Marinas and fishing ports collect bottles, film, leaves and a thin film of oil in the dead corners between floating docks. Staff now fish this out with hand nets. They need a dock-mounted surface skimmer: a unit that draws in surface water all day, keeps the litter, and is emptied by one person from the dock.

The maker is a specialist who sells through marine dealers. The dealer installs and services each unit with hand tools and no crane, and can buy wearing parts locally. It is a premium product: years in salt water count for more than the lowest price.

The unit hangs from a floating dock with a timber edge beam, 100 mm thick and 300 mm deep, that takes screws from above and from the side. Freeboard differs from dock to dock and is set once, at installation. If the power fails, the catch must not drift out again. Oil, sun and sea water reach everything outside.

| Target or limit | Value |
|---|---|
| Yearly volume | 400 |
| Surface water drawn in | at least 20,000 L/h, continuous |
| Catch | 20 kg lifted, at least 15 L |
| Supply | 220 V, 50 Hz, 500 W rated input; IEC 60309 socket within 4 m |
| Electrical safety | 30 mA residual-current protection; IP65 above deck, continuous immersion below |
| Dock freeboard | any from 350 to 700 mm |
| Reach out from dock face | at most 750 mm |
| Draught | at most 1.1 m |
| Height above deck | at most 600 mm |
| Mass | at most 55 kg, for two people |
| Driven parts | out of reach of a 12 mm test finger |

The designer's answer:

**How thin a sheet of water**

The flow decides the mouth. I aim at 25,000 L/h, or 6.9 L/s, to leave room for leaks. Over a round edge about 1 m in girth, the weir formula gives a sheet (6.9/1700)^(2/3) m, or 25 mm, deep. A fixed edge would have to stay within millimetres of that while people walk on the dock. It would also let the catch out when the pump stops.

So the edge floats. A tub hangs in the water, a pump empties it from below, and a buoyant ring, the weir, slides in the tub's mouth. As the level in the tub falls, the weir sinks until its rim spills as much as the pump takes. With the pump off the tub floods and the weir rises into a fence.

The weir travels 215 mm. I put the working waterline 955 mm above the unit's foot. The rim's crest then runs from 60 mm below the water to 155 mm above it. Fully raised, about 8.5 L of the float stays immersed: 85 N of lift against 33 N for weir and empty bag. More than about 50 N of sinking litter would start to lower the fence. The rim goes under only once all 11 L of the float are immersed, at 110 - 33 = 77 N. What sinks must first have floated in, so the worst is glass bottles that fill later. Even without gaps, the 16.6 L net holds only 40 of the 0.33 L size, each 0.41 L outside with 0.2 kg of glass. In water they weigh 40 × 0.2 × 9.81 × (1 - 1/2.5) = 47 N, so the rim stays clear.

**Moving much water a short way**

A pump on the deck would need priming, and at 6.9 L/s a 50 mm hose runs at 3.5 m/s. I put an axial pump under the tub instead, where it is always flooded and lifts against about 0.5 m. That is 34 W of water power (0.0069 × 9,810 × 0.5). I allow 140 W at the shaft, or 0.47 N m at 2,850 rpm. The bought 500 W motor gives 370 W and 1.2 N m, so the rest is reserve for weed.

The propeller sits directly on the motor shaft. Its 37 mm pitch at 47.5 turns a second would move water at 1.76 m/s without slip. The ring between the 40 mm hub and the 91 mm throat needs 1.3 m/s.

Two 6202 bearings carry the shaft. A circlip locates the upper one; the lower one floats on a wave washer. A face seal keeps the sea out of an oil chamber, and a lip seal keeps the oil out of the motor. The can is turned from stainless pipe. Propeller, bowl, seal housing, shields and end cap are investment castings in 316: their vanes, webs and lugs would waste bar, and 400 a year is too few for costlier tooling.

**Hanging it from the dock**

Out of the water the unit weighs about 460 N, plus 196 N of litter, so I design for 700 N down. The tub displaces about 63 L, so once emptied it can lift with some 630 N. I take 650 N up, with no credit for weight.

One 50 × 50 × 3 stainless tube is the mast, 378 mm from the bin's axis. Its bending moment is 700 × 0.378 = 265 N m, about 34 MPa. At 700 mm of freeboard, foot to stop lug needs 1,680 mm of mast; I saw it at 1,800.

A pin through a row of holes is the obvious height lock, but it would cross the pump's cable inside the mast and give only steps. I clamp the tube between two bent jaws of 5 mm plate, with two M10 screws turned by hand bars. At 4 N m each they pull 2 kN apiece (4/(0.2 × 0.010)). The jaws lever that up by 72/44, less what bends them. I reckon on 5.5 kN a cheek, so 2.2 kN of grip at a friction of 0.2. That is three times the load, still to be tested on a wet mast. If the mast slips, a welded lug lands on the clamp.

The clamp hangs on four M12 bolts in a folded deck bracket. Coach screws hold the bracket: one in the deck, two in the side of the beam. With its nuts slack the whole unit lifts off after 45 mm.

Two square arms lead from the mast to a folded 5 mm cradle, with two gussets under its table. The bin stands on top, the pump hangs below, and a bolted front leg guards the motor and carries a zinc anode. Plates are laser-cut, folded and TIG-welded. That needs no tools of its own at this volume.

**Large plastic, loosely fitted**

Tub, flange and weir are rotationally moulded HDPE, with walls of 6, 4 and 3 mm. Injection tools of this size make no sense for 400 a year, and rotomoulding also gives the weir its double wall in one piece. The price is loose tolerance, so nothing fits closely. The flange bore leaves the weir 4 mm all round, and six fins in the tub leave its foot 3 mm.

A slit nitrile wiper, 1 mm thick, closes the upper gap. I estimate that 9 % of the flow still leaks past it. A stiffer lip would seal better, but could hold up a float that has only 33 N to sink with.

HDPE creeps under bolts. The four M8 tub bolts therefore clamp through steel sleeves: 9.4 kN at 15 N m, about 104 MPa where a sleeve meets the guard round its 9 mm hole.

The rim rests on the weir and carries the bag, so both lift out together. The rim is the one injection moulding, because its thin ribs cannot be rotomoulded. The net is a tapered cone of knitted mesh, held in a groove by a worm-drive band, and changes with a 7 mm nut driver. A felt pad in it takes up oil. The handle is 6 mm hard-drawn 316 wire. With no help from the rim, 20 kg bends it with 15 N m, or 707 MPa; the wire yields at about 800. But its feet are bolted into the rim: even slipped to the ends of their slots, they are held apart with about 80 N, 60 mm below the kink. That leaves 15 - 80 × 0.06 = 10.2 N m, or 480 MPa, and about 590 MPa on the inside of the kink's 12 mm bend.

**Power past a moving mast**

The pump's cable runs through the lower arm, up the mast, and over its open top in a conduit. A loop at the gland lets the motor come out downward. The switch box hangs on the mast's handle bar by a long steel hairpin. When the mast is set low, the hairpin stands on the clamp and the mast passes it, so the box stays at least 83 mm above the deck. It is an extra sliding piece, and I take it to keep the switch dry at every setting.

The plug holds the 30 mA breaker, so the whole lead is covered. A 3 A breaker with manual reset opens if the propeller jams. An open 40 mm PVC standpipe leads up from the tub.

**Putting it together**

The clamp goes onto the mast before lug and handle bar are welded, and cannot be lost after that. The pump is built and leak-tested as a unit, then hung in the cradle. The tub follows, then weir, flange and standpipe. At the dock the dealer screws on the bracket, sets the height with the unit on its side and no weight on the clamp, and hangs it. For service the motor comes out after four screws; the tub stays on.

**Against the brief**

- Volume, 400 a year: met; the processes suit it.
- Flow: 25,000 L/h less 9 % is about 22,700 L/h. To be tested with a full net, and over days for the winding's heat.
- Catch: the net holds 16.6 L, met. The handle carries 20 kg on paper; seams and rim are to be tested.
- Power failure: the rim rises 155 mm above the water, met with floating litter. With more than about 50 N of sinking litter it stands lower, but flooded bottles don't put it under: met by the sum above, and to be tested with a net full of them.
- Supply: 500 W at 220 V, met. The spare coil alone is six turns of 250 mm, or 4.7 m, so 4 m is met.
- Safety: 30 mA, met. The switch is IP65 and the box IP66; the assembled box and the immersed pump are to be tested.
- Freeboard 350 to 700 mm: met; the mast reaches 820.
- Reach: 673 mm from the dock face, met.
- Draught: 955 mm, met.
- Height above deck: 536 mm to the top of the conduit at 350 mm freeboard, the worst case, met.
- Mass: about 47 kg, met; to be weighed.
- Finger: the inlet guard's slots are 8 mm and the outlet's under 8 mm, met.
- Edge beam: the side screws enter 82 of its 100 mm and the leg covers 265 of its 300 mm, met.
- Sea, sun and oil: 316 and HDPE are chosen for them, and nitrile for the oil, though sun and ozone crack it. Years of life aren't shown. The anode's wastage must be worked out, the HDPE's UV grade named, the wiper's life in the sun tested, and crevices inspected after long immersion.
- Service: two people with hand tools hang the unit and draw the motor, met; changing its bearings without a press is to be tried. Bearings, seals and anode are standard. Wiper, net and oil pad are not, so local supply stays open: dealers need cutting patterns, or the buyer must say if spares from the maker will do.
- Cost: not costed. The rim's mould and the cast pump are the items to watch.

design.py (build123d, millimetres) builds the pieces and their assembly, and ends with product, the parts list, where each made piece names the folder of its shop programs. Its other words: bodies: what moves as one, the first standing still; joins: how the copies of a body hold; joints: a tree, each at 0 in the pose drawn; after: joints that move first; holds_by: the pair that keeps a setting, or hand, or load; stops: copies that meet at the end of a range; followers: pushed along until they touch; cables: drawn only; order: each copy with the way it comes from, and how far; show: about six seconds of the product at work; stands: false if it is held, hung or bolted down; mounted: what a wall, door or bench holds; comes_out: pulls right out; beside: lies by the product; carries: the load of its use; yearly: how many are made in a year; spec: the ratings, loads, sizes and flows of such a product; drives: what moves each axis; tools: tool points with their payload. Part 1 of 4:

FILE: design.py
"""Dock-mounted floating trash skimmer: a pumped tub on a mast, with a floating weir and a catch bag."""

import functools
import math

from build123d import *


UP = (Align.CENTER, Align.CENTER, Align.MIN)
DOWN = (Align.CENTER, Align.CENTER, Align.MAX)
CLEAR = {4: 4.5, 6: 6.6, 8: 9, 10: 11, 12: 13.5}  # clearance holes
LEAD, SEAL_LEAD = 0.5, 1.5  # lead-in chamfer, and its length where a seal passes
EDGE_BREAK = 0.3  # brushed onto the cut edges of plates that are too long for the tumbler
# Outlines are lists of corners, anticlockwise: (x, y) or (x, y, radius); in a turned section x is the radius and y the height.

# Mast and cradle
PLATE_T, PLATE_R = 5, 7  # plate of cradle and bracket, and its inner bend radius
MAST_X, MAST_H = -378, 1800
TUBE, TUBE_WALL, TUBE_R = 50, 3, 6
SEAM_X, SEAM_W, SEAM_DEPTH = 2, 2, 0.15  # the tube's scarfed weld seam
BAR_D, BAR_L, BAR_CHAMFER = 12, 240, 0.8
BAR_X, BAR_Z = MAST_X - TUBE / 2 + BAR_D / 2, MAST_H + BAR_D / 2
CRADLE_W, CRADLE_H, CRADLE_CORNER = 212, 318, 8
CRADLE_LIP_Z, FRONT_LEG_H = 258, 310  # the front leg is bolted to a lip
BRACE_T, BRACE_Y, BRACE_L, BRACE_H, BRACE_LAND, BRACE_SNIPE = 3, 98, 155, 250, 10, 14  # two gussets lead the tub's moment down to the lower arm
ARM_L = -MAST_X - TUBE / 2 - CRADLE_W / 2
CABLE_Z, UPPER_ARM_Z = 39, 275  # the lower arm is the duct of the pump's cable
DRAIN_D, GROMMET_HOLE, GROMMET_BORE = 8, 20, 12
ANODE_L, ANODE_H, ANODE_T = 160, 24, 12
ANODE_PITCH, ANODE_Z = 130, 282  # it sits outside the leg's nuts, so the leg stays tight as it wastes
LUG_W, LUG_H, LUG_T, LUG_CORNER = 28, 50, 8, 3  # it lands on the clamp with room for fingers under the handle bar, and carries the cable's clips
CONDUIT_D, CONDUIT_BORE, CONDUIT_RIB, CONDUIT_PITCH, CONDUIT_R, CONDUIT_IN, CONDUIT_OUT = 16, 12, 1, 5, 28, 60, 20  # it ends at its clip
# nylon P-clips of conduit and cable: bore, width, band, screw, hole, reach of the screw, level under the mast's top
CLIPS = {"conduit": (CONDUIT_D, 12, 1.4, 5, 5.3, 16, -7), "cable": (8, 10, 1.2, 4, 4.4, 12, -44)}
CLIP_X = 12  # from the mast's axis to the cable

# Deck bracket and mast clamp
DECK_Z, BRACKET_W, DECK_L, LEG_H, BRACKET_CORNER = 1235, 160, 157, 270, 6
BRACKET_X = MAST_X - TUBE / 2 - PLATE_T  # the face of the leg that carries the clamp
DECK_BOLT_X, TACK_X, TACK_PITCH, TACK_D = -67, -112, 56, 4
TAB_X, TAB_W, TAB_L, TETHER_HOLE = -28, 20, 18, 6
TAB_HOLE_Y = BRACKET_W / 2 + TAB_L - 9
CLAMP_Z, JAW_H, JAW_T, JAW_R, JAW_CORNER = 1090, 230, 5, 6.25, 6
# The jaws are bent square, and welded up round their own mast over a shim at each cheek: so any tube of 50 +- 0.5 to EN 10219 slides while the screws are slack.
JAW_SHIM, LIP_PLAY, JAW_ROOT_R = 0.25, 0.6, 2.5
JAW_SIDE, JAW_FRONT = TUBE / 2 + JAW_SHIM, TUBE / 2 + LIP_PLAY  # inner faces of the cheek at its root, and of the lip
FACE_BOLT_Z = 5  # two coach screws through the leg into the dock's edge beam take the lift of the emptied tub
COACH_D, COACH_L, COACH_THREAD_L, COACH_FLATS, COACH_HEAD = 12, 100, 60, 19, 8  # DIN 571
FOOT_Y, FOOT_H, SLOT_CORNER = 75, 60, 4
JAW_BOLT_Y, JAW_BOLT_Z, JAW_BOLT_L = 55, (JAW_H - FOOT_H) / 2, 50
LIFT_OFF = 45  # with its four nuts slack, the clamp lifts off their bolts after this
SPLIT_HOLE, SPLIT_END, SPLIT_D, SPLIT_L, SPLIT_EYE = 3.2, 5, 2.8, 20, 5.6  # split pins ISO 1234: hole, its place from the tip, legs, length, eye
EAR_X, EAR_H, EAR_GAP, RELIEF_W, RELIEF_R = 65, 140, 5, 5, 2  # nothing stands in the gap, so the screws' pull goes into the mast: it is 5.5 slack, and 3.8 at full torque
EAR_Y = EAR_GAP / 2 + JAW_T  # outer face of an ear
LIP_Y, RELIEF_Y, CHEEK_X = 7, 16.5, -11  # free edge of the front lip, end of its reliefs, back edge between the feet
SCREW_X, SCREW_Z, EYE_X, EYE_Z = 47, 45, 57, 62
NUT_PLATE_W, NUT_PLATE_H, NUT_PLATE_T = 20, 112, 12  # behind the far ear
T_THREAD, T_PITCH, T_THREAD_L, T_SHANK_D, T_SHANK_L = 10, 1.5, 46, 20, 45
T_NECK_D, T_NECK_L = 12, 12
T_RELIEF_D, T_RELIEF_W, T_CHAMFER = 7.7, 4, 1
T_BAR_D, T_BAR_L = 8, 80
T_BAR_Z = T_SHANK_L + T_NECK_L + T_BAR_D / 2  # the bar is welded across the end of the neck
T_BAR_ANGLES = (37, -74)
CHAIN_D, CHAIN_PITCH, CHAIN_W = 3, 26, 12
CHAIN_WAY = [(14, 13, -84), (-3, 32, -88), (-28, 50, -82), (-50, 76, -54), (-74, 96, -2)]  # from the ears' eye
LINK_D, LINK_L, LINK_W = 4, 36, 20  # quick links; their gates open 5.5, and each goes over 5 of steel
SHACKLE_D, SHACKLE_W, SHACKLE_L, SHACKLE_LEAN = 5, 20, 35, 35  # a wide dee: pin, inside width and length; its pin passes through both ears
SHACKLE_CROWN = SHACKLE_L + SHACKLE_D  # from the pin's axis to the middle of the bow's wire

# Tub
GASKET_T, GASKET_GAP, GASKET_D = 3, 2, 178  # the floor is bolted down on four wide washers, which set the gap
TUB_Z, TUB_H, TUB_WALL = CRADLE_H + GASKET_GAP, 470, 6
TUB = [(0, 0), (154, 0, 10), (158, 45, 8), (176, 67, 12), (190, 180, 8), (203, 200, 12), (217, 320, 8), (228, 335, 12), (242, 437, 8), (246, 446, 12), (246, TUB_H, 8), (0, TUB_H)]
TUB_MOUTH_D, TUB_OUTLET_D, TUB_BOLT_R = 420, 150, 104
TUB_SLEEVE_D, TUB_SLEEVE_HOLE = 14, 14.5  # the bolts draw guard, sleeve, washer and cradle together, steel on steel; a sleeve is the next half millimetre under its floor's thickness
PORT_ANGLE, PORT_Z, PORT_D, FLAT_D, FLAT_X, FLAT_SLOPE, FLAT_RISE = 145, 394, 48, 68, 241, 35, 24
GUARD_D, GUARD_T, GUARD_SLOT, GUARD_PITCH, GUARD_SLOTS = 250, 3, 8, 12, 11
GUIDES, GUIDE_START, GUIDE_R, GUIDE_T, GUIDE_FROM, GUIDE_TO, GUIDE_LEAD = 6, 55, 194, 8, 215, 430, 10  # fins in the tub keep the weir's foot central

# Flange and wiper
INSERT_D, INSERT_HEAD_D, INSERT_HEAD_T, INSERT_L = 9, 13, 1.5, 16.5  # M6 rivet nuts; their heads limit the squeeze of the gasket
RING_NUT_D, RING_NUT_HEAD_D, RING_NUT_HEAD_T, RING_NUT_L = 6, 9, 0.8, 12  # M4 rivet nuts, likewise for the wiper
SEAL_T, SEAL_ID, SEAL_OD = 2, 432, 482
FLANGE_Z, FLANGE_H, FLANGE_WALL = TUB_Z + TUB_H + INSERT_HEAD_T, 46, 4
FLANGE = [(164, 0, 6), (250, 0, 6), (250, 13, 6), (241, 13, 2), (217, FLANGE_H, 10), (164.5, FLANGE_H, 6)]
FLANGE_SCREWS, FLANGE_SCREW_R, SEAT_Z, SEAT_W, SEAT_R, SEAT_EDGE_R = 8, 229, 16, 26, 3, 5
SLEEVE_D, SLEEVE_HOLE = 10, 10.2
WIPER_RING_T = 3
WIPER_T, WIPER_ID, RING_ID, RING_OD = 1, 320.6, 338, 346  # each wiper is cut 0.6 over the measured girth of its weir, from sheet thin enough to fold before it brakes the float
SLITS, SLIT_W = 36, 1  # they part its lip into fingers, which give way to an oval or leaning weir, and stay open up to 3.5% of swell
RING_SCREWS, RING_SCREW_R, RING_START, LOBE_D = 6, 177, 40, 15

# Weir
WEIR_R, WEIR_H, WEIR_WALL = 160, 368, 3
WEIR_FOOT_R, WEIR_FOOT_H, KEEL_R, KEEL_H = 191, 68, 175, 40  # the keel carries the foot half out of the water, where the float is stable
WAIST_R, WAIST_Z, CORE_DRAFT = 133, 147, 2  # the bore is moulded by two cores that meet at its waist
LIP_R, LEDGE_Z = 145, 338  # the lip is 15 wide
WEIR_Z, WEIR_TRAVEL = FLANGE_Z - WEIR_FOOT_H, 215
LEDGE_R, KEEL_BORE_R = (WAIST_R + abs(z - WAIST_Z) * math.tan(math.radians(CORE_DRAFT)) for z in (LEDGE_Z, -KEEL_H))
WEIR = [(KEEL_BORE_R, -KEEL_H, 6), (KEEL_R - 1, -KEEL_H, 6), (KEEL_R, 0, 3), (WEIR_FOOT_R, 0, 6), (WEIR_FOOT_R - 1, WEIR_FOOT_H, 6), (WEIR_R, WEIR_FOOT_H, 3), (WEIR_R, WEIR_H, 6), (LIP_R, WEIR_H, 6),
        (LIP_R - 1, LEDGE_Z + 4, 3), (LEDGE_R, LEDGE_Z, 6), (WAIST_R, WAIST_Z, 300)]
FLUTES, FLUTE_D, FLUTE_FLOOR_R, FLUTE_DRAFT = 20, 18, 140, 1  # grooves between wide ribs drain the bag's side, and run out at both ends
VENT_R, VENT_D, VENT_PLUG_D, VENT_PLUG_T = 158, 10, 18, 3  # the mould's vent, shut by a spin-welded plug

# Rim, bag and handle; the rim's origin is where it rests on the weir
RIM_Z, RIM_WALL, CREST_Z = WEIR_Z + WEIR_H, 3, 19
RIM = [(171, -16), (170, CREST_Z, 9), (147, CREST_Z, 6), (126, -13, 8), (125.6, -32), (129.8, -32), (130.4, -13.8, 5), (148.7, CREST_Z - RIM_WALL, 3), (167.1, CREST_Z - RIM_WALL, 6), (168, -16)]
RIM_RIB_R, RIM_RIB_T, WELL_D = 152.5, 1.5, 16  # a ring rib stands on the weir's lip, whatever its girth, and shuts the way past the bag; the handle's nuts lie in wells
RIM_GUSSET = [(137.5, 0), (162.5, 0), (162.5, -6), (167, -14), (169, -14), (169, CREST_Z - 6), (165, CREST_Z - 2), (148, CREST_Z - 2)]  # they lead the rim on, with 2.5 of play
RIM_GUSSETS, GUSSET_T, GUSSET_DRAFT = 12, 1.4, 0.6
# The handle is hard-drawn 316 wire, 1.4401 +C1000 to EN 10088-3, which yields at 800 MPa: 20 kg puts 360 on its kink (480 if its feet slip to the slots' ends) and 250 on its threads
HANDLE_D, HANDLE_Y, HANDLE_RISE, HANDLE_SLOPE, HANDLE_BEND_R, HANDLE_FOOT, HANDLE_THREAD_L = 6, 153, 16, 16, 12, 18, 24
HANDLE_APEX = HANDLE_RISE + HANDLE_Y * math.tan(math.radians(HANDLE_SLOPE))
BOSS_D, BOSS_Z, RIB_FILLET = 12, 11, 0.5
HANDLE_SLOT = 8  # slots under the washers take a handle whose span is up to 2 off the rim's
# The band runs in the bag's hem and shuts it into a groove of the collar, where it stands on a bead of 2: the catch hangs on that, not on friction.
HEM_R, HEM_T, HEM_W, HEM_Z, HEM_GAP = 128, 2, 15, -29, 8  # the hem is open for some degrees at the side seam, so it passes the bead while the band is slack
BAND_W, BAND_T, WORM_L, WORM_W, WORM_H, WORM_D, WORM_HEX = 9, 0.7, 20, 13, 10, 7.5, 7  # a worm-drive clamp, whose housing stands out of a notch in the mesh
BAG_T, BAG_H, BAG_TOP = 1, 350, HEM_Z + HEM_W  # knitted mesh, its 2 x 5 mm openings are not drawn
BAG_TAPER = 2.5  # it narrows faster than the weir's bore, which leaves 8000 mm2 or more round it at every level, and lets a full bag lift out
BAG_SLOPE, BAG_Z = math.tan(math.radians(BAG_TAPER)), RIM_Z + BAG_TOP - BAG_H
BAG_R = HEM_R + HEM_T - (BAG_H - HEM_W) * BAG_SLOPE  # inside, at the base
BAG_SEAM, BAG_CORNER, NOTCH_W, NOTCH_R = 14, 4, 44, 2
PAD_T, PAD_W, PAD_SPAN, PAD_H, PAD_R, PAD_LEAN, PAD_TURN = 5, 150, 202, 268, 40, 5, -13
ROPE_D, KNOT_Y, HITCH_Y = 9, 25, 90

# Standpipe, 40 mm PVC to EN 1452
PIPE_D, PIPE_WALL, STANDPIPE_L, OFFSET_L = 40, 3, 458, 153
SOCKET_D, SOCKET_BORE, SOCKET_DEPTH, LONG_SOCKET = 49, 40.1, 26, 70
ELBOW_X, ELBOW_STOP, BEND_STOP, SWIVEL = 279, 21, 10, 45
OFFSET_RUN = ELBOW_STOP + OFFSET_L + BEND_STOP
COLLAR_D, COLLAR_H = 48, 5  # the black lip ring in the mouth of the long socket

# Pump, from its inlet down
THROAT_D, BOWL_H, BOWL_MOUTH_D, SPIGOT_D, SPIGOT_H, BOWL_FLANGE_D, BOWL_FLANGE_T = 91, 82, 146, 100, 4, 144, 10
BOWL_Z, SPIGOT_HOLE, PUMP_SCREW_R = CRADLE_H - PLATE_T - BOWL_H, 100.5, 62
STOCK, CAST_R = 1, 1  # machining allowance and fillet of the castings
BOWL_LUG_R, BOWL_LUG_W, BOWL_LUG_T, BOWL_WALL, THROAT_Z, PILOT_H, THROAT_LEAD = 84, 14, 7, 4, 36, 4, 2
BOWL_ROOM = [(THROAT_D / 2 - STOCK, BOWL_H + SPIGOT_H + STOCK), (THROAT_D / 2 - STOCK, THROAT_Z + 1), (BOWL_MOUTH_D / 2 - STOCK, PILOT_H + 1), (BOWL_MOUTH_D / 2 - STOCK, -STOCK)]
MOTOR_D, MOTOR_BORE, MOTOR_CORE_D, SPIGOT_L, FIT = 114, 106, 104, 10, 0.06
HUB_D, HUB_H, HUB_BORE, HUB_GAP, HUB_LEAD = 40, 32, 10.2, 2, 0.3
VANE_SEAT, NOSE_H, VANE_T, TIE_R, TIE_BOSS_D, TIE_DEPTH, TIE_ROD_L = 22, 60, 4, 65, 13, 14, 170
NOSE_Z = BOWL_Z - VANE_SEAT
TRACK_D, TRACK_L, BACKING_D, BACKING_T = 15, 12, 25, 3  # the lip seal's hardened track, stainless because brine weeps into the oil, and the washer on it that backs the face seal's spring
FACE_SEAL_D, FACE_SEAT_H, FACE_HEAD_H, NOSE_HOLE, SEAL_BOSS_D, ROOF_Z = 26, 8, 18, 16, 34, 52
FACE_SEAL_Z = TRACK_L + BACKING_T + FACE_HEAD_H
FACE_RING_D, FACE_RING_H = 22, 6
FILLER_R, FILLER_Z, FILLER_D, FILLER_DEPTH = 36, 51, 13, 10  # filled to this hole, the oil stands 7 over the seal's faces, under 16 cm3 of air
FILLER_FLAT_D, FILLER_FLAT_R = 9, 0.5  # a flat cored into the sloping roof, so that drill and tap meet square faces at both ends
NOSE_SKIN = [(MOTOR_D / 2, -STOCK), (MOTOR_D / 2, 17, 8), (HUB_D / 2 + 1, NOSE_H, 3)]
NOSE_ROOM = [(NOSE_HOLE / 2 - STOCK, NOSE_H), (NOSE_HOLE / 2 - STOCK, FACE_SEAL_Z + FACE_SEAT_H - STOCK), (FACE_SEAL_D / 2 - STOCK, FACE_SEAL_Z + FACE_SEAT_H - STOCK), (FACE_SEAL_D / 2 - STOCK, FACE_SEAL_Z),
             (SEAL_BOSS_D / 2, FACE_SEAL_Z, 1), (SEAL_BOSS_D / 2, ROOF_Z, 2), (22, ROOF_Z, 3), (MOTOR_CORE_D / 2, 16, 4), (MOTOR_CORE_D / 2, -STOCK)]
VANE = [(55, -STOCK), (BOWL_LUG_R, -STOCK), (BOWL_LUG_R, VANE_SEAT + STOCK), (BOWL_MOUTH_D / 2 + STOCK, VANE_SEAT + STOCK), (BOWL_MOUTH_D / 2 + STOCK, VANE_SEAT + PILOT_H), (70, VANE_SEAT + PILOT_H), (45, 55), (23, 55), (55, 16)]
FINGER_RING = [(63, -STOCK), (66, -STOCK), (66, 19, 1), (63, 19, 1)]  # parts the outlet into two slots under 8 wide
SHIELD_T, SHIELD_RING_D, SHIELD_HUB_D, SHIELD_CORE_D = 6, 95, 45, 20
SHIELD_H = SHIELD_T / 2 + SPIGOT_L
GROOVE_D, GROOVE_W, GROOVE_Z, ORING_BORE, ORING_CORD = 102, 3.4, 7.5, 100, 2.5
BEARING_BORE, BEARING_D, BEARING_W, BEARING_RING_D = 15, 35, 11, 21.4  # 6202
SEAT_D, UPPER_SEAT_DEPTH, LOWER_SEAT_DEPTH = 35.01, 16, 14  # H7: a circlip locates the upper bearing, the lower one floats
CIRCLIP_T, CIRCLIP_B, CIRCLIP_LUG, CIRCLIP_GAP, CIRCLIP_HOLE, CIRCLIP_GROOVE_D, CIRCLIP_GROOVE_W = 1.5, 3.4, 5.4, 6.8, 2.5, 37, 1.6  # DIN 472
BEARING_RELIEF_D, LIP_SEAL_D, LIP_SEAL_W, SHIELD_BORE, WAVE_H = 29, 26, 7, 22, 1.7
PIN_D, PIN_L, PIN_R, PIN_ANGLE, PIN_SEAT, PIN_HOLE, PIN_DEPTH = 2, 12, 55.2, 45, 2, 2.1, 4  # one through each shield clocks the stack
CAN_D, CAN_L, CAN_STEP_D, STATOR_SEAT_D = 114.3, 126, 104, 105.9  # the can is warmed to 150 C, and shrinks on the stator
UPPER_SHIELD_Z = NOSE_Z - SHIELD_T / 2
CAN_Z = NOSE_Z - SHIELD_T - CAN_L
LOWER_SHIELD_Z, CAP_Z = CAN_Z - SHIELD_T / 2, CAN_Z - SHIELD_T
CAP_H, CAP_WALL, CAP_LUG_T, CAP_PAD_X, CAP_PAD_W, CAP_THREAD = 58, 4, 10, -63, 32, 20
CAP_ROOM = [(0, CAP_WALL - CAP_H), (MOTOR_CORE_D / 2, CAP_WALL - CAP_H, 6), (MOTOR_CORE_D / 2, STOCK), (0, STOCK)]
STACK_L, STACK_BORE, AIR_GAP, WINDING_H, SLOTS = 60, 56, 0.4, 18, 24
STACK_Z = CAN_Z + (CAN_L - STACK_L) / 2
CUT_OUT_AT = (12, 35)  # under the winding, over the hollow between the lower shield's hub and rim
LOWER_BEARING_Z = LOWER_SHIELD_Z + SHIELD_H - LOWER_SEAT_DEPTH + WAVE_H
UPPER_BEARING_Z = UPPER_SHIELD_Z - SHIELD_H + UPPER_SEAT_DEPTH - BEARING_W
PROPELLER_Z = NOSE_Z + NOSE_H + HUB_GAP
BLADES, BLADE_D, BLADE_PITCH, BLADE_SPAN, BLADE_Z, BLADE_START = 3, 89.5, 37, 96, 9, 12
BLADE_T = (1.6, 2.8, 3.5, 3.8, 3.8, 3.2, 1.8)  # from the trailing to the leading edge
ROTOR_BORE, SHAFT_THREAD, SHAFT_THREAD_L, SHAFT_CHAMFER, SHAFT_TIP_Z = 20, 10, 20, 1, PROPELLER_Z + HUB_H + 16
# The nut draws the propeller onto a cone of 1 in 10, which also leads the face seal on; the thread runs out on a plain neck inside the hub.
CONE_D, CONE_TAPER = 11.97, 1 / 10
CONE_L, HUB_CONE_L = ((CONE_D - d) / CONE_TAPER for d in (SHAFT_THREAD, HUB_BORE))
KEY_W, KEY_L, KEY_DEPTH, KEYWAY_DEPTH, KEY_Z = 3, 12, 1.8, 1.4, PROPELLER_Z + 9
KEY_R = (CONE_D - (KEY_Z - PROPELLER_Z) * CONE_TAPER) / 2  # the cone at the key's middle, from which both depths count
# diameter, and the level at which it ends: bearing seat, shoulder, rotor seat, collar, shoulder, bearing seat, lip seal's track, face seal
SHAFT = [(15.01, LOWER_BEARING_Z + BEARING_W), (19, STACK_Z), (20.04, STACK_Z + STACK_L), (22, STACK_Z + STACK_L + 12), (19, UPPER_BEARING_Z), (15.01, UPPER_BEARING_Z + BEARING_W), (12.01, NOSE_Z + TRACK_L),
         (CONE_D, PROPELLER_Z)]
SHAFT_GROUND = (0, 2, 5, 6, 7)
CARRIER_T, CARRIER_R = 3, 4
CARRIER_Z, CARRIER_SCREW_Y, CARRIER_THREAD_L = LOWER_SHIELD_Z - SHIELD_H, 17.5, 8
CARRIER = [(-34, -18, 4), (-21, -31, 4), (29, -31), (29, 24, 4), (-34, 24, 4)]
CARRIER_LEG_Y, CARRIER_LEG_W, CARRIER_LEG_H, CARRIER_CORNER, CAPACITOR_HOLE = -36, 34, 36, 8, 8.5
CAPACITOR_X, CAPACITOR_DROP, CAPACITOR_D, CAPACITOR_L, CAPACITOR_POLES = 12, 23, 35, 70, 16
STRIP_X, STRIP_PITCH, STRIP_L, STRIP_W, STRIP_H, STRIP_BODY_H, STRIP_WIRE_Z, STRIP_SCREW_Y = -24, 8, 23, 16.5, 13, 6.4, 3.4, 4.2
RING_T, RING_REACH, RING_WIRE_Z = 0.75, 17, 2.15
EARTH_AT, LEAD_HOLE_AT, LEAD_HOLE_D = (-11, -24), (-9, 34), 12
LOOP_R, LOOP_Y = 35, 105  # the gland faces sideways, and a loop of cable lets the motor be drawn out

# Switch box and its hanger
BOX_Z, BOX_T, BOX_W, BOX_H, BOX_WALL = 1648, 40, 80, 125, 2.5
HANGER_W, HANGER_T, HANGER_R, HANGER_HOOK, HANGER_FOOT, STUD_Z = 40, 3, 6.25, 380, 108, 42
BOX_X = BAR_X - HANGER_R - HANGER_T
LID_T, LID_GAP, LID_SCREW_Y, LID_SCREW_Z = 6, 0.7, 34, 56.5
GLAND_X, GLAND_Y, GLAND_H, GLAND_HEX, GLAND_FLATS, GLAND_PANEL = -19, 17, 23, 5.5, 19, 2
STUD_FLANGE_D, STUD_HOLE = 5.5, 6  # weld studs M4 to ISO 13918
HANGER_L = BAR_Z - BOX_Z + BOX_H / 2 + HANGER_FOOT
BREAKER_Z, BREAKER_SIZE, BREAKER_NECK, BREAKER_TAB, BREAKER_POLES = -12, (19, 11, 28), 9.5, 9, 13
SWITCH_X, SWITCH_Z, SWITCH_CUT, SWITCH_DEPTH, SWITCH_TAB = -18, 28, (28.5, 22), 17, 9
CABLE_D, CORE_D, WIRE_D, TIE_D = 9, 2.2, 1.6, 3
TIE_HEAD = (6, 5, 5)
PLUG_D, PLUG_L, PLUG_X, PLUG_Y, RCD_L = 66, 170, -730, -640, 110  # the plug, with its residual-current breaker, lies on the deck
COIL_X, COIL_Y, COIL_R, COIL_TURNS, COIL_PITCH = -560, -747, 125, 6, 9.5  # the mains lead is 6 m long, and what is spare lies coiled on the deck; the size and turns of the coil

# Standard fasteners by thread: across flats, bolt head, nut, thin nut, lock nut; washer bore, outside, thickness
HEXAGON = {4: (7, 2.8, 3.2, 2.2, 5), 6: (10, 4, 5.2, 3.2, 7), 8: (13, 5.3, 6.8, 4, 9.2), 10: (16, 6.4, 8.4, 5, 11.4), 12: (18, 7.5, 10.8, 6, 14.4)}
WASHER = {6: (6.4, 12, 1.6), 8: (8.4, 16, 1.6), 10: (10.5, 20, 2), 12: (13, 24, 2.5), "deck": (13, 30, 2.5), "tub": (8.4, 24, GASKET_GAP), "flange": (6.4, 18, 1.6), "crest": (6.4, 14, 1.2), "sealing": (8.7, 14, 1), "box": (4.3, 12, 2), "oil": (6.7, 11, 1), "toothed": (4.3, 8, 0.5)}


def outline(corners, plane=Plane.XZ):
    with BuildSketch(plane) as sketch:
        Polygon(*[c[:2] for c in corners], align=None)
        for c in corners:
            if len(c) > 2:
                fillet(sketch.vertices().sort_by_distance((*c[:2], 0))[0], c[2])
    return sketch.sketch


def inside(corners, wall):
    """The outline one wall further in; an edge on the axis stays there."""
    moved = []
    for a, b, c in zip(corners[-1:] + corners[:-1], corners, corners[1:] + corners[:1]):
        u, v = (Vector(q[0] - p[0], q[1] - p[1]).normalized() for p, q in ((a, b), (b, c)))
        wall_u, wall_v = (wall if p[0] or q[0] else 0 for p, q in ((a, b), (b, c)))
        turn = u.cross(v).Z
        at = Vector(*b[:2]) + (v * wall_u - u * wall_v) / turn
        radius = b[2] - math.copysign(wall, turn) if len(b) > 2 else 0
        moved.append((at.X, at.Y, radius) if radius > 0 else (at.X, at.Y))
    return moved


def turned(corners):
    with BuildPart() as part:
        revolve(outline(corners), Axis.Z)
    return part.part


def sharp_edges(part, hollow):
    """Its inside corners, or else its outside ones."""
    corners, faces = [], [(face, face.edges()) for face in part.faces()]
    for edge in part.edges():
        point = edge @ 0.5
        normals = [face.normal_at(point) for face, edges in faces if any(map(edge.is_same, edges))]
        if len(normals) == 2 and normals[0].dot(normals[1]) < 0.99 and part.is_inside(point + (normals[0] - normals[1]).normalized() * 0.2) == hollow:
            corners.append(edge)
    return corners


def ring(bore, d, height):
    return turned([(bore / 2, 0), (d / 2, 0), (d / 2, height), (bore / 2, height)])


def rod(d, length):
    with BuildPart() as part:
        Cylinder(d / 2, length)
        chamfer(part.edges().filter_by(GeomType.CIRCLE), BAR_CHAMFER)
    return part.part


# ---------------------------------------------------------------- mast and cradle
def square_tube(plane, length):
    with BuildPart() as tube:
        with BuildSketch(plane):
            RectangleRounded(TUBE, TUBE, TUBE_R)
            RectangleRounded(TUBE - 2 * TUBE_WALL, TUBE - 2 * TUBE_WALL, TUBE_R - TUBE_WALL, mode=Mode.SUBTRACT)
        extrude(amount=length)
    return tube.part


def clip_screws():
    """Thread, and x and level under the mast's top, of each clip's screw."""
    return [(screw, CLIP_X - reach, level) for _, _, _, screw, _, reach, level in CLIPS.values()]


def make_mast():
    with BuildPart() as mast:
        add(square_tube(Plane.XY, MAST_H))
        with Locations((SEAM_X, -TUBE / 2, 0)):
            Box(SEAM_W, 2 * SEAM_DEPTH, MAST_H, align=UP, mode=Mode.SUBTRACT)
        with Locations(Location((TUBE / 2, 0, CABLE_Z), (0, 90, 0))):
            Hole(GROMMET_HOLE / 2, 2 * TUBE_WALL)
    return mast.part


def make_stop_lug():
    """Its origin is the middle of its top edge; its y points down the mast."""
    with BuildPart() as lug:
        with BuildSketch():
            RectangleRounded(LUG_W, LUG_H, LUG_CORNER, align=(Align.CENTER, Align.MIN))
            for screw, x, level in clip_screws():
                with Locations((x, -level)):
                    Circle(screw / 2, mode=Mode.SUBTRACT)
        extrude(amount=LUG_T)
    return lug.part


def make_arm():
    with BuildPart() as arm:
        add(square_tube(Plane.YZ, ARM_L))
        with Locations(Location((ARM_L / 2, 0, -TUBE / 2), (180, 0, 0))):
            Hole(DRAIN_D / 2, 2 * TUBE_WALL)
    return arm.part


def make_handle_bar():
    return rod(BAR_D, BAR_L)


def make_cradle():
    """The back leg, the table and the lip."""
    out, inner, under, big = CRADLE_W / 2, CRADLE_W / 2 - PLATE_T, CRADLE_H - PLATE_T, PLATE_R + PLATE_T
    with BuildPart() as cradle:
        extrude(outline([(-out, 0), (-inner, 0), (-inner, under, PLATE_R), (inner - PLATE_T, under, PLATE_R), (inner - PLATE_T, CRADLE_LIP_Z), (inner, CRADLE_LIP_Z), (inner, CRADLE_H, big), (-out, CRADLE_H, big)]), amount=out, both=True)
        fillet(cradle.edges().filter_by(Axis.X).filter_by_position(Axis.Z, -1, CRADLE_LIP_Z + 1), CRADLE_CORNER)
        chamfer(sharp_edges(cradle.part, hollow=False), EDGE_BREAK)
        with Locations((0, 0, CRADLE_H)):
            Hole(SPIGOT_HOLE / 2, PLATE_T)
            with PolarLocations(PUMP_SCREW_R, 4):
                Hole(CLEAR[6] / 2, PLATE_T)
            with PolarLocations(TUB_BOLT_R, 4, 45):
                Hole(CLEAR[8] / 2, PLATE_T)
        with Locations(*[Location((inner, y, ANODE_Z), (0, 90, 0)) for y in (-ANODE_PITCH / 2, ANODE_PITCH / 2)]):
            Hole(CLEAR[6] / 2, PLATE_T)
        with Locations(Location((-out, 0, CABLE_Z), (0, -90, 0))):
            Hole(GROMMET_HOLE / 2, PLATE_T)
    return cradle.part


def make_cradle_gusset():
    """Its origin is the corner between the table, along x, and the back leg, along y; that corner is cut back to clear the bend."""
    with BuildPart() as gusset:
        extrude(outline([(BRACE_SNIPE, 0), (BRACE_L, 0), (BRACE_L, BRACE_LAND, 6), (BRACE_LAND, BRACE_H, 6), (0, BRACE_H), (0, BRACE_SNIPE)], Plane.XY), amount=BRACE_T)
    return gusset.part


def make_front_leg():
    """It guards the pump, and the unit stands on it ashore."""
    with BuildPart() as leg:
        with BuildSketch():
            RectangleRounded(CRADLE_W, FRONT_LEG_H, CRADLE_CORNER, align=(Align.CENTER, Align.MIN))
            with Locations((-ANODE_PITCH / 2, ANODE_Z), (ANODE_PITCH / 2, ANODE_Z)):
                Circle(CLEAR[6] / 2, mode=Mode.SUBTRACT)
        extrude(amount=PLATE_T)
        chamfer([edge for face in leg.faces().filter_by(Axis.Z) for edge in face.outer_wire().edges()], EDGE_BREAK)
    return leg.part


# ---------------------------------------------------------------- deck bracket and clamp
def make_deck_bracket():
    """Its origin is where the deck plate's top meets the leg's face."""
    with BuildPart() as bracket:
        extrude(outline([(0, -LEG_H), (0, 0, PLATE_R + PLATE_T), (-DECK_L, 0), (-DECK_L, -PLATE_T), (-PLATE_T, -PLATE_T, PLATE_R), (-PLATE_T, -LEG_H)]), amount=BRACKET_W / 2, both=True)
        fillet(bracket.edges().filter_by(Axis.X).group_by(Axis.Z)[0] + bracket.edges().filter_by(Axis.Z).group_by(Axis.X)[0], BRACKET_CORNER)
        with BuildSketch():  # tab for the tether
            with Locations((TAB_X, BRACKET_W / 2)):
                RectangleRounded(TAB_W, 2 * TAB_L, BRACKET_CORNER)
        extrude(amount=-PLATE_T)
        with Locations((TAB_X, TAB_HOLE_Y)):
            Hole(TETHER_HOLE / 2, PLATE_T)
        with Locations((DECK_BOLT_X, 0)):
            Hole(CLEAR[12] / 2, PLATE_T)
        with Locations((TACK_X, -TACK_PITCH / 2), (TACK_X, TACK_PITCH / 2)):
            Hole(TACK_D / 2, PLATE_T)
        with Locations(Plane.YZ.shift_origin((0, 0, CLAMP_Z - DECK_Z))):
            with Locations(*[(y, z) for y in (-JAW_BOLT_Y, JAW_BOLT_Y) for z in (JAW_BOLT_Z, FACE_BOLT_Z, -JAW_BOLT_Z)]):
                Hole(CLEAR[12] / 2, PLATE_T)
    return bracket.part


def hook_slot():
    """Round a bolt at the origin, and open toward -y, where its mouth is rounded."""
    r, mouth = CLEAR[12] / 2, -FOOT_H / 2
    with BuildSketch() as slot:
        Circle(r)
        add(outline([(r, 0), (-r, 0), (-r, mouth, SLOT_CORNER), (-r - SLOT_CORNER - 1, mouth), (-r - SLOT_CORNER - 1, mouth - 5), (r + SLOT_CORNER + 1, mouth - 5), (r + SLOT_CORNER + 1, mouth), (r, mouth, SLOT_CORNER)], Plane.XY))
    return slot.sketch


def make_pack_plate():
    with BuildPart() as plate:
        with BuildSketch():
            RectangleRounded(BRACKET_W, FOOT_H, JAW_CORNER)
            with GridLocations(2 * JAW_BOLT_Y, 0, 2, 1):
                add(hook_slot(), mode=Mode.SUBTRACT)
        extrude(amount=PLATE_T)
    return plate.part


def make_clamp_jaw():
    """Two slotted feet, a cheek, a front lip and an ear, on the far side; its origin is on the mast's axis. It is drawn as the screws spring it, with the cheek's front on the mast."""
    face, out, front, big = TUBE / 2, JAW_SIDE + JAW_T, JAW_FRONT + JAW_T, JAW_R + JAW_T
    sprung = JAW_SHIM * (face + JAW_FRONT) / (TUBE - TUBE_R)
    with BuildPart() as jaw:
        extrude(outline([(-face, FOOT_Y), (-face, JAW_SIDE, big), (JAW_FRONT, JAW_SIDE - sprung, JAW_R), (JAW_FRONT, EAR_GAP / 2, big), (EAR_X, EAR_GAP / 2), (EAR_X, EAR_Y), (front, EAR_Y, JAW_R), (front, out - sprung, big), (JAW_T - face, out, JAW_R), (JAW_T - face, FOOT_Y)], Plane.XY), amount=JAW_H / 2, both=True)
        with BuildSketch(Plane.XZ):  # between the feet
            with Locations((CHEEK_X, 0)):
                RectangleRounded(TUBE, JAW_H - 2 * FOOT_H, JAW_ROOT_R, align=(Align.MAX, Align.CENTER))
        extrude(amount=-2 * FOOT_Y, mode=Mode.SUBTRACT)
        for way in (1, -1):  # above and below the ear, with the reliefs of its bend
            with Locations((0, 0, way * (EAR_H + JAW_H) / 2)):
                Box(4 * EAR_X, 2 * LIP_Y, JAW_H, mode=Mode.SUBTRACT)
                with Locations((front, 0, 0)):
                    Box(EAR_X, 2 * RELIEF_Y, JAW_H, align=(Align.MIN, Align.CENTER, Align.CENTER), mode=Mode.SUBTRACT)
            with BuildSketch(Plane.YZ):
                with Locations((0, way * (EAR_H + RELIEF_W) / 2)):
                    RectangleRounded(2 * RELIEF_Y, RELIEF_W, RELIEF_R)
            extrude(amount=2 * EAR_X, mode=Mode.SUBTRACT)
            # the lip runs on flat past the line at which the ear bends
            with Locations((JAW_FRONT, LIP_Y, way * (JAW_H + EAR_H + 2 * RELIEF_W) / 4)):
                Box(JAW_T, RELIEF_Y - LIP_Y, (JAW_H - EAR_H) / 2 - RELIEF_W, align=(Align.MIN, Align.MIN, Align.CENTER))
        fillet(jaw.edges().filter_by(Axis.X).group_by(Axis.Y)[-1] + jaw.edges().filter_by(Axis.Y).group_by(Axis.X)[-1], JAW_CORNER)
        with BuildSketch(Plane.YZ.offset(-face)):
            with Locations((JAW_BOLT_Y, -JAW_BOLT_Z), (JAW_BOLT_Y, JAW_BOLT_Z)):
                add(hook_slot())
        extrude(amount=JAW_T, mode=Mode.SUBTRACT)
        with Locations(Plane.XZ.offset(-EAR_GAP / 2)):
            with Locations((SCREW_X, -SCREW_Z), (SCREW_X, SCREW_Z)):
                Hole(CLEAR[T_THREAD] / 2, JAW_T)
            with Locations((EYE_X, -EYE_Z), (EYE_X, EYE_Z)):
                Hole(TETHER_HOLE / 2, JAW_T)
    return jaw.part


def make_near_jaw():
    with BuildPart() as jaw:
        add(mirror(make_clamp_jaw(), Plane.XZ, mode=Mode.PRIVATE))
    return jaw.part


def make_nut_plate():
    with BuildPart() as plate:
        with BuildSketch():
            RectangleRounded(NUT_PLATE_W, NUT_PLATE_H, JAW_CORNER)
            with GridLocations(0, 2 * SCREW_Z, 1, 2):
                Circle(T_THREAD / 2, mode=Mode.SUBTRACT)
        extrude(amount=NUT_PLATE_T)
    return plate.part


def make_clamp_screw():
    """Its shoulder, at z = 0, bears on the near ear."""
    r, shank, neck, top = T_THREAD / 2, T_SHANK_D / 2, T_NECK_D / 2, T_SHANK_L + T_NECK_L
    with BuildPart() as screw:
        revolve(outline([(0, -T_THREAD_L), (r - T_CHAMFER, -T_THREAD_L), (r, T_CHAMFER - T_THREAD_L), (r, -T_RELIEF_W), (T_RELIEF_D / 2, -T_RELIEF_W), (T_RELIEF_D / 2, 0), (shank - LEAD, 0), (shank, LEAD), (shank, T_SHANK_L - T_CHAMFER), (shank - T_CHAMFER, T_SHANK_L),
                         (neck, T_SHANK_L), (neck, top - T_CHAMFER), (neck - T_CHAMFER, top), (0, top)]), Axis.Z)
        with Locations(Location((0, 0, SPLIT_END - T_THREAD_L), (0, 90, 0))):
            Hole(SPLIT_HOLE / 2)
    return screw.part


def make_tommy_bar():
    return rod(T_BAR_D, T_BAR_L)


# ---------------------------------------------------------------- tub, flange, weir
@functools.cache
def tub_form(wall=0):
    """The closed moulding; with a wall, the room inside it."""
    with BuildPart() as pad:  # a flat for the standpipe's elbow; its sides run out into the wall
        with BuildSketch(Plane.YZ.rotated((0, 0, PORT_ANGLE)).offset(FLAT_X - wall)):
            with Locations((0, PORT_Z)):
                Circle(FLAT_D / 2 - wall * math.tan(math.radians(FLAT_SLOPE / 2)))
        extrude(amount=-FLAT_RISE, taper=FLAT_SLOPE - 90)
    with BuildPart() as form:
        revolve(outline(inside(TUB, wall)), Axis.Z)
        add(pad.part)
    return form.part


def make_tub():
    with BuildPart() as tub:
        add(tub_form())
        add(tub_form(TUB_WALL), mode=Mode.SUBTRACT)
        with Locations((0, 0, TUB_H)):
            Hole(TUB_MOUTH_D / 2, 2 * TUB_WALL)
            with PolarLocations(FLANGE_SCREW_R, FLANGE_SCREWS):
                Hole(INSERT_D / 2, 2 * TUB_WALL)
        with Locations((0, 0, TUB_WALL)):
            Hole(TUB_OUTLET_D / 2, TUB_WALL)
            with PolarLocations(TUB_BOLT_R, 4, 45):
                Hole(TUB_SLEEVE_HOLE / 2, TUB_WALL)
        with Locations(Plane.YZ.rotated((0, 0, PORT_ANGLE)).offset(FLAT_X)):
            with Locations((0, PORT_Z)):
                Hole(PORT_D / 2, 2 * TUB_WALL)
    return tub.part


def make_weir_guide():
    """Its back follows the tub's wall; x is the radius, and y the height in the tub."""
    with BuildPart() as guide:
        with BuildSketch():
            add(outline(inside(TUB, TUB_WALL), Plane.XY))
            add(outline([(GUIDE_R, GUIDE_FROM), (2 * GUIDE_R, GUIDE_FROM), (2 * GUIDE_R, GUIDE_TO), (GUIDE_R + GUIDE_LEAD, GUIDE_TO), (GUIDE_R, GUIDE_TO - 2 * GUIDE_LEAD)], Plane.XY), mode=Mode.INTERSECT)
        extrude(amount=GUIDE_T)
    return guide.part


def make_tub_gasket():
    return ring(TUB_OUTLET_D, GASKET_D, GASKET_T)


def make_inlet_guard():
    with BuildPart() as guard:
        with BuildSketch():
            Circle(GUARD_D / 2)
            with PolarLocations(TUB_BOLT_R, 4, 45):
                Circle(CLEAR[8] / 2, mode=Mode.SUBTRACT)
            for k in range(GUARD_SLOTS):
                y = (k - (GUARD_SLOTS - 1) / 2) * GUARD_PITCH
                with Locations((0, y)):
                    SlotOverall(2 * round(math.sqrt((TUB_OUTLET_D / 2 - 2) ** 2 - y * y)), GUARD_SLOT, mode=Mode.SUBTRACT)
        extrude(amount=GUARD_T)
    return guard.part


@functools.cache
def flange_form(wall=0):
    """The hollow ring with its screw recesses; with a wall, the room inside it."""
    with BuildPart() as recess:
        with BuildSketch(Plane.XY.offset(SEAT_Z - wall)):
            with Locations((SEAT_W, 0)):
                SlotCenterToCenter(2 * SEAT_W, SEAT_W + 2 * wall)
        extrude(amount=FLANGE_H)
        fillet(recess.edges().group_by(Axis.Z)[0], SEAT_R + wall)
    with BuildPart() as form:
        revolve(outline(inside(FLANGE, wall)), Axis.Z)
        with PolarLocations(FLANGE_SCREW_R, FLANGE_SCREWS):
            add(recess.part, mode=Mode.SUBTRACT)
        fillet(sharp_edges(form.part, hollow=False), max(SEAT_EDGE_R - wall, 2))
    return form.part


def make_flange():
    with BuildPart() as flange:
        add(flange_form())
        add(flange_form(FLANGE_WALL), mode=Mode.SUBTRACT)
        with PolarLocations(FLANGE_SCREW_R, FLANGE_SCREWS):
            Hole(SLEEVE_HOLE / 2)
        with Locations((0, 0, FLANGE_H)):
            with PolarLocations(RING_SCREW_R, RING_SCREWS, RING_START):
                Hole(RING_NUT_D / 2, 2 * FLANGE_WALL)
    return flange.part


def make_flange_gasket():
    with BuildPart() as gasket:
        with BuildSketch():
            Circle(SEAL_OD / 2)
            Circle(SEAL_ID / 2, mode=Mode.SUBTRACT)
            with PolarLocations(FLANGE_SCREW_R, FLANGE_SCREWS):
                Circle(INSERT_HEAD_D / 2 + 0.5, mode=Mode.SUBTRACT)
        extrude(amount=SEAL_T)
    return gasket.part


def lobed_ring(bore, hole, thickness):
    with BuildPart() as part:
        with BuildSketch():
            Circle(RING_OD / 2)
            with PolarLocations(RING_SCREW_R, RING_SCREWS, RING_START):
                Circle(LOBE_D / 2)
                Circle(hole / 2, mode=Mode.SUBTRACT)
            Circle(bore / 2, mode=Mode.SUBTRACT)
        extrude(amount=thickness)
    return part.part


def make_wiper():
    with BuildPart() as wiper:
        add(lobed_ring(WIPER_ID, RING_NUT_HEAD_D + 0.5, WIPER_T))
        with BuildSketch():
            with PolarLocations(WIPER_ID / 2, SLITS, 180 / SLITS):
                SlotOverall(RING_ID - WIPER_ID - 1, SLIT_W)
        extrude(amount=WIPER_T, mode=Mode.SUBTRACT)
    return wiper.part


def make_wiper_ring():
    with BuildPart() as wiper_ring:
        add(lobed_ring(RING_ID, CLEAR[4], WIPER_RING_T))
        chamfer(wiper_ring.edges().filter_by(GeomType.CIRCLE).filter_by(lambda edge: edge.radius > CLEAR[4]), EDGE_BREAK)
    return wiper_ring.part


@functools.cache
def weir_form(wall=0):
    """The sealed float; with a wall, the air inside it."""
    r, spread = FLUTE_D / 2 + wall, math.tan(math.radians(FLUTE_DRAFT))
    with BuildPart() as flute:
        revolve(outline([(0, -KEEL_H - 1), (r + (WAIST_Z + KEEL_H + 1) * spread, -KEEL_H - 1), (r, WAIST_Z), (r + (WEIR_H - WAIST_Z) * spread, WEIR_H), (0, WEIR_H)], Plane.XZ.rotated((0, 0, 180))), Axis.Z)
    with BuildPart() as form:
        revolve(outline(inside(WEIR, wall)), Axis.Z)
        with PolarLocations(FLUTE_FLOOR_R - FLUTE_D / 2, FLUTES, 180 / FLUTES):
            add(flute.part, mode=Mode.SUBTRACT)
    return form.part


def make_weir():
    with BuildPart() as weir:
        add(weir_form())
        add(weir_form(WEIR_WALL), mode=Mode.SUBTRACT)
        with Locations(Location((VENT_R, 0, -KEEL_H), (180, 0, 0))):
            Hole(VENT_D / 2, 2 * WEIR_WALL)
    return weir.part


def make_vent_plug():
    """Bought; its head lies under z = 0."""
    r, head = VENT_D / 2, VENT_PLUG_D / 2
    return turned([(0, -VENT_PLUG_T), (head, -VENT_PLUG_T, 1), (head, 0), (r, 0), (r, WEIR_WALL), (r - LEAD, WEIR_WALL + 1), (0, WEIR_WALL + 1)])


# ---------------------------------------------------------------- catch bag
def rib_ring(r):
    """A round rib of that mean radius, which hangs from the rim's crest."""
    foot, root, top = RIM_RIB_T / 2, RIM_RIB_T / 2 + 0.2, CREST_Z - 2
    return turned([(r - foot, 0), (r + foot, 0), (r + root, top), (r - root, top)])


@functools.cache
def rim_moulding():
    nuts, low, well = [(0, -HANDLE_Y), (0, HANDLE_Y)], min(z for _, z in RIM_GUSSET), (WELL_D + RIM_RIB_T) / 2
    with BuildPart() as rim:
        with BuildSketch(Plane.XY.offset(low)):  # gussets, which centre it
            with PolarLocations(HANDLE_Y, RIM_GUSSETS, 180 / RIM_GUSSETS):
                Rectangle(2 * CREST_Z, GUSSET_T)
        extrude(amount=CREST_Z - low, taper=-GUSSET_DRAFT)
        add(rib_ring(RIM_RIB_R))
        with Locations(*nuts):
            Cylinder(well, CREST_Z, align=UP, mode=Mode.SUBTRACT)
            add(rib_ring(well))
        revolve(outline(RIM_GUSSET), Axis.Z, mode=Mode.INTERSECT)
        revolve(outline(RIM), Axis.Z)
        with Locations(*[(x, y, BOSS_Z) for x, y in nuts]):
            Cone(BOSS_D / 2, BOSS_D / 2 + 0.2, CREST_Z - BOSS_Z - 2, align=UP)
        with BuildSketch(Plane.XY.offset(BOSS_Z)):
            with Locations(*nuts):
                SlotOverall(HANDLE_SLOT, CLEAR[HANDLE_D], rotation=90)
        extrude(amount=CREST_Z - BOSS_Z, mode=Mode.SUBTRACT)
        fillet(sharp_edges(rim.part, hollow=True), RIB_FILLET)
    return rim.part


def make_rim():
    with BuildPart() as rim:
        add(rim_moulding())
        cut_section([(HEM_R, HEM_Z), (HEM_R + 2 * HEM_T, HEM_Z), (HEM_R + 2 * HEM_T, BAG_TOP), (HEM_R, BAG_TOP)])  # groove of the bag's hem
    return rim.part

def make_bag_handle():
    """Its origin is on the rim's crest; the kink takes a boat hook or a rope."""
    with BuildPart() as handle:
        with BuildLine(Plane.YZ) as path:
            FilletPolyline((-HANDLE_Y, -HANDLE_FOOT), (-HANDLE_Y, HANDLE_RISE), (0, HANDLE_APEX), (HANDLE_Y, HANDLE_RISE), (HANDLE_Y, -HANDLE_FOOT), radius=HANDLE_BEND_R)
        with BuildSketch(Plane.XY.offset(-HANDLE_FOOT)):
            with Locations((0, -HANDLE_Y)):
                Circle(HANDLE_D / 2)
        sweep(path=path.line)
    return handle.part


def make_bag_wall():
    """A cone, with its side seam toward +y; there its top is notched for the band's housing."""
    top = BAG_R + BAG_H * BAG_SLOPE
    with BuildPart() as wall:
        revolve(outline([(BAG_R, 0), (BAG_R + BAG_T, 0), (top + BAG_T, BAG_H), (top, BAG_H)]), Axis.Z)
        with BuildSketch(Plane.XZ):
            with Locations((0, BAG_H)):
                RectangleRounded(NOTCH_W, 2 * HEM_W, NOTCH_R)
        extrude(amount=-2 * top, mode=Mode.SUBTRACT)
    return wall.part


def make_bag_hem():
    """Webbing, sewn inside the mouth above and below the band, and so over the mesh's cut edge."""
    with BuildPart() as hem:
        revolve(outline([(HEM_R, 0), (HEM_R + HEM_T, 0), (HEM_R + HEM_T, HEM_W), (HEM_R, HEM_W)], Plane.YZ.rotated((0, 0, HEM_GAP / 2))), Axis.Z, 360 - HEM_GAP)
    return hem.part


def make_bag_base():
    """Its edge is turned up, as the allowance of the seam."""
    top = BAG_R + BAG_SEAM * BAG_SLOPE
    return turned([(0, 0), (BAG_R, 0, BAG_CORNER), (top, BAG_SEAM), (top - BAG_T, BAG_SEAM), (BAG_R + BAG_T * (BAG_SLOPE - 1), BAG_T, BAG_CORNER - BAG_T), (0, BAG_T)])


def make_bag_band():
    """Bought. Its origin is level with its middle; it is drawn into the hem, and its screw lies toward +y."""
    bore = HEM_R + HEM_T - BAND_T
    with BuildPart() as band:
        with Locations((0, 0, -BAND_W / 2)):
            add(ring(2 * bore, 2 * (bore + BAND_T), BAND_W))
        with BuildSketch(Plane.YZ):
            with Locations((bore, 0)):
                Rectangle(2, WORM_W, align=(Align.MIN, Align.CENTER))
                RectangleRounded(WORM_H, BAND_W, 4, align=(Align.MIN, Align.CENTER))
        extrude(amount=WORM_L / 2, both=True)
        with Locations(Location((0, bore + WORM_H - BAND_W / 2, 0), (0, 90, 0))):
            Cylinder(WORM_D / 2, WORM_L + 4)
            with Locations((0, 0, WORM_L / 2 + 2)):
                add(hexagon(WORM_HEX, 5))
    return band.part


def pad_leg():
    """Outer and inner corner of a leg's foot, and where the leg's faces meet those of the top."""
    lean = math.radians(PAD_LEAN)
    foot = PAD_SPAN / 2 - PAD_H * math.tan(lean)
    return (foot, 0), (foot - PAD_T * math.cos(lean), PAD_T * math.sin(lean)), (PAD_SPAN / 2, PAD_H), (PAD_SPAN / 2 - PAD_T * math.tan(math.pi / 4 + lean / 2), PAD_H - PAD_T)


def make_oil_pad():
    """Bowed over, it stands in the bag with its corners against the mesh."""
    foot, inner_foot, knee, inner_knee = pad_leg()
    half = [(*inner_knee, PAD_R), inner_foot, foot, (*knee, PAD_R + PAD_T)]
    with BuildPart() as pad:
        extrude(outline(half + [(-x, *rest) for x, *rest in half[::-1]]), amount=PAD_W / 2, both=True)
    return pad.part


# ---------------------------------------------------------------- standpipe
def make_standpipe():
    return ring(PIPE_D - 2 * PIPE_WALL, PIPE_D, STANDPIPE_L)


def make_offset_pipe():
    return ring(PIPE_D - 2 * PIPE_WALL, PIPE_D, OFFSET_L)


# ---------------------------------------------------------------- pump
def cut_section(corners):
    """What a lathe takes away."""
    revolve(outline(corners), Axis.Z, mode=Mode.SUBTRACT)


@functools.cache
def bowl_casting():
    """Its origin is the middle of its mouth, which faces down."""
    throat, mouth, wall = THROAT_D / 2, BOWL_MOUTH_D / 2, BOWL_WALL
    with BuildPart() as bowl:
        revolve(outline([(mouth + wall, -STOCK), (mouth + wall, BOWL_LUG_T, 4), (throat + wall, THROAT_Z + 2, 8), (throat + wall, BOWL_H - BOWL_FLANGE_T, 3), (BOWL_FLANGE_D / 2, BOWL_H - BOWL_FLANGE_T, 1),
                         (BOWL_FLANGE_D / 2, BOWL_H + STOCK), (SPIGOT_D / 2 + STOCK, BOWL_H + STOCK, 1), (SPIGOT_D / 2 + STOCK, BOWL_H + SPIGOT_H + STOCK), *BOWL_ROOM]), Axis.Z)
        with BuildSketch(Plane.XY.offset(-STOCK)):
            for angle in (0, 90):
                SlotCenterToCenter(2 * BOWL_LUG_R, BOWL_LUG_W, rotation=angle)
            Circle(mouth + 1, mode=Mode.SUBTRACT)
        extrude(amount=BOWL_LUG_T + STOCK)
        fillet(sharp_edges(bowl.part, hollow=True), CAST_R)
    return bowl.part


def make_pump_bowl():
    throat, mouth, top, far = THROAT_D / 2, BOWL_MOUTH_D / 2, BOWL_H + SPIGOT_H, 2 * BOWL_LUG_R
    with BuildPart() as bowl:
        add(bowl_casting())
        cut_section([(0, -5), (far, -5), (far, 0), (mouth + LEAD, 0), (mouth, LEAD), (mouth, PILOT_H + 1), (throat, PILOT_H + 1), (throat, top - THROAT_LEAD), (throat + THROAT_LEAD, top), (SPIGOT_D / 2 - LEAD, top), (SPIGOT_D / 2, top - LEAD), (SPIGOT_D / 2, BOWL_H), (far, BOWL_H), (far, top + 5), (0, top + 5)])
        with Locations((0, 0, BOWL_LUG_T)):
            with PolarLocations(BOWL_LUG_R, 4):
                Hole(3, BOWL_LUG_T)  # M6
        with Locations((0, 0, BOWL_H)):
            with PolarLocations(PUMP_SCREW_R, 4, 45):
                Hole(3, BOWL_FLANGE_T)  # M6
    return bowl.part


@functools.cache
def nose_casting():
    """The oil chamber, with four guide vanes that carry the bowl and a ring that keeps fingers out; its origin is the middle of its mouth."""
    section_plane, flat = Plane.XZ.rotated((0, 0, 180)), FILLER_FLAT_D / 2
    with BuildPart() as nose:
        revolve(outline(NOSE_SKIN + NOSE_ROOM, section_plane), Axis.Z)
        revolve(outline(FINGER_RING), Axis.Z)
        for angle in range(45, 360, 90):
            extrude(outline(VANE, Plane.XZ.rotated((0, 0, angle))), amount=VANE_T / 2, both=True)
        with Locations((0, 0, -STOCK)):
            with PolarLocations(TIE_R, 4, 45):
                Cylinder(TIE_BOSS_D / 2, VANE_SEAT, align=UP)
            with PolarLocations(BOWL_LUG_R, 4, 45):
                Cylinder(BOWL_LUG_W / 2, VANE_SEAT + 2 * STOCK, align=UP)
        with Locations((FILLER_R, 0, FILLER_Z)):  # boss of the oil plug
            Cylinder(FILLER_D / 2, 20, align=DOWN)
        revolve(outline([(0, -STOCK), *NOSE_ROOM[::-1], (0, NOSE_H)], section_plane), Axis.Z, mode=Mode.SUBTRACT)
        fillet(sharp_edges(nose.part, hollow=True), CAST_R)
        with Locations((FILLER_R, 0, FILLER_Z - FILLER_DEPTH)):  # flat under the boss
            add(turned([(0, -ROOF_Z / 2), (flat, -ROOF_Z / 2), (flat, 0, FILLER_FLAT_R), (0, 0)]), mode=Mode.SUBTRACT)
    return nose.part


def make_seal_housing():
    bore, pilot, seat, far = MOTOR_BORE / 2, BOWL_MOUTH_D / 2 - FIT, FACE_SEAL_D / 2, 2 * BOWL_LUG_R
    with BuildPart() as nose:
        add(nose_casting())
        cut_section([(0, -5), (far, -5), (far, 0), (bore + LEAD, 0), (bore, SEAL_LEAD), (bore, SPIGOT_L + 1), (seat + LEAD, SPIGOT_L + 1), (seat + LEAD, FACE_SEAL_Z), (seat, FACE_SEAL_Z + SEAL_LEAD), (seat, FACE_SEAL_Z + FACE_SEAT_H), (NOSE_HOLE / 2, FACE_SEAL_Z + FACE_SEAT_H), (NOSE_HOLE / 2, NOSE_H + 5), (0, NOSE_H + 5)])
        cut_section([(pilot, VANE_SEAT), (far, VANE_SEAT), (far, VANE_SEAT + PILOT_H + 1), (pilot - LEAD - 1, VANE_SEAT + PILOT_H + 1), (pilot, VANE_SEAT + PILOT_H - LEAD)])
        with PolarLocations(TIE_R, 4, 45):  # M6
            Cylinder(3, TIE_DEPTH, align=UP, mode=Mode.SUBTRACT)
            Cylinder(2.5, TIE_DEPTH + 3, align=UP, mode=Mode.SUBTRACT)
        with PolarLocations(BOWL_LUG_R, 4, 45):
            Hole(CLEAR[6] / 2)
        with Locations((FILLER_R, 0, FILLER_Z)):
            Hole(3, FILLER_DEPTH)  # M6
        with PolarLocations(PIN_R, 1, PIN_ANGLE):
            Hole(PIN_HOLE / 2, PIN_DEPTH)
    return nose.part


@functools.cache
def shield_casting():
    """A hub and a rim with a spigot to each side, on a web; both end shields are turned from it."""
    high, web, hub, rim, spigot = SHIELD_H + STOCK, SHIELD_T / 2, SHIELD_HUB_D / 2, SHIELD_RING_D / 2, MOTOR_BORE / 2 + STOCK
    half = [(SHIELD_CORE_D / 2, high), (hub, high), (hub, web, 3), (rim, web, 3), (rim, high), (spigot, high), (spigot, web + STOCK, 0.8), (MOTOR_D / 2 + STOCK, web + STOCK)]
    return turned([(c[0], -c[1], *c[2:]) for c in half] + half[::-1])


def shield(motor_side, seat_depth):
    """Both spigots with their O-ring grooves, and the seat of a 6202 on the motor's side."""
    spigot, seat, floor = (MOTOR_BORE - FIT) / 2, SEAT_D / 2, SHIELD_H - seat_depth
    with BuildPart() as part:
        add(shield_casting())
        for way in (1, -1):
            cut_section([(r, way * z) for r, z in [(0, SHIELD_H), (spigot - LEAD, SHIELD_H), (spigot, SHIELD_H - LEAD), (spigot, GROOVE_Z + GROOVE_W / 2), (GROOVE_D / 2, GROOVE_Z + GROOVE_W / 2), (GROOVE_D / 2, GROOVE_Z - GROOVE_W / 2), (spigot, GROOVE_Z - GROOVE_W / 2),
                                                   (spigot, SHIELD_T / 2), (MOTOR_D / 2, SHIELD_T / 2), (MOTOR_D / 2, 0), (MOTOR_D, 0), (MOTOR_D, 2 * SHIELD_H), (0, 2 * SHIELD_H)]])
        cut_section([(r, motor_side * z) for r, z in [(0, SHIELD_H), (seat + LEAD, SHIELD_H), (seat, SHIELD_H - LEAD), (seat, floor), (BEARING_RELIEF_D / 2, floor), (BEARING_RELIEF_D / 2, floor - 1), (SHIELD_BORE / 2, floor - 1), (SHIELD_BORE / 2, -SHIELD_H), (0, -SHIELD_H)]])
        with PolarLocations(PIN_R, 1, PIN_ANGLE):
            Hole(PIN_SEAT / 2)
    return part.part


def make_upper_shield():
    with BuildPart() as part:
        add(shield(-1, UPPER_SEAT_DEPTH))
        with Locations((0, 0, UPPER_BEARING_Z - UPPER_SHIELD_Z - CIRCLIP_T)):
            Cylinder(CIRCLIP_GROOVE_D / 2, CIRCLIP_GROOVE_W, align=UP, mode=Mode.SUBTRACT)
        cut_section([(0, SHIELD_H - LIP_SEAL_W - LEAD), (LIP_SEAL_D / 2, SHIELD_H - LIP_SEAL_W - LEAD), (LIP_SEAL_D / 2, SHIELD_H - LEAD), (LIP_SEAL_D / 2 + LEAD, SHIELD_H), (0, SHIELD_H)])
    return part.part
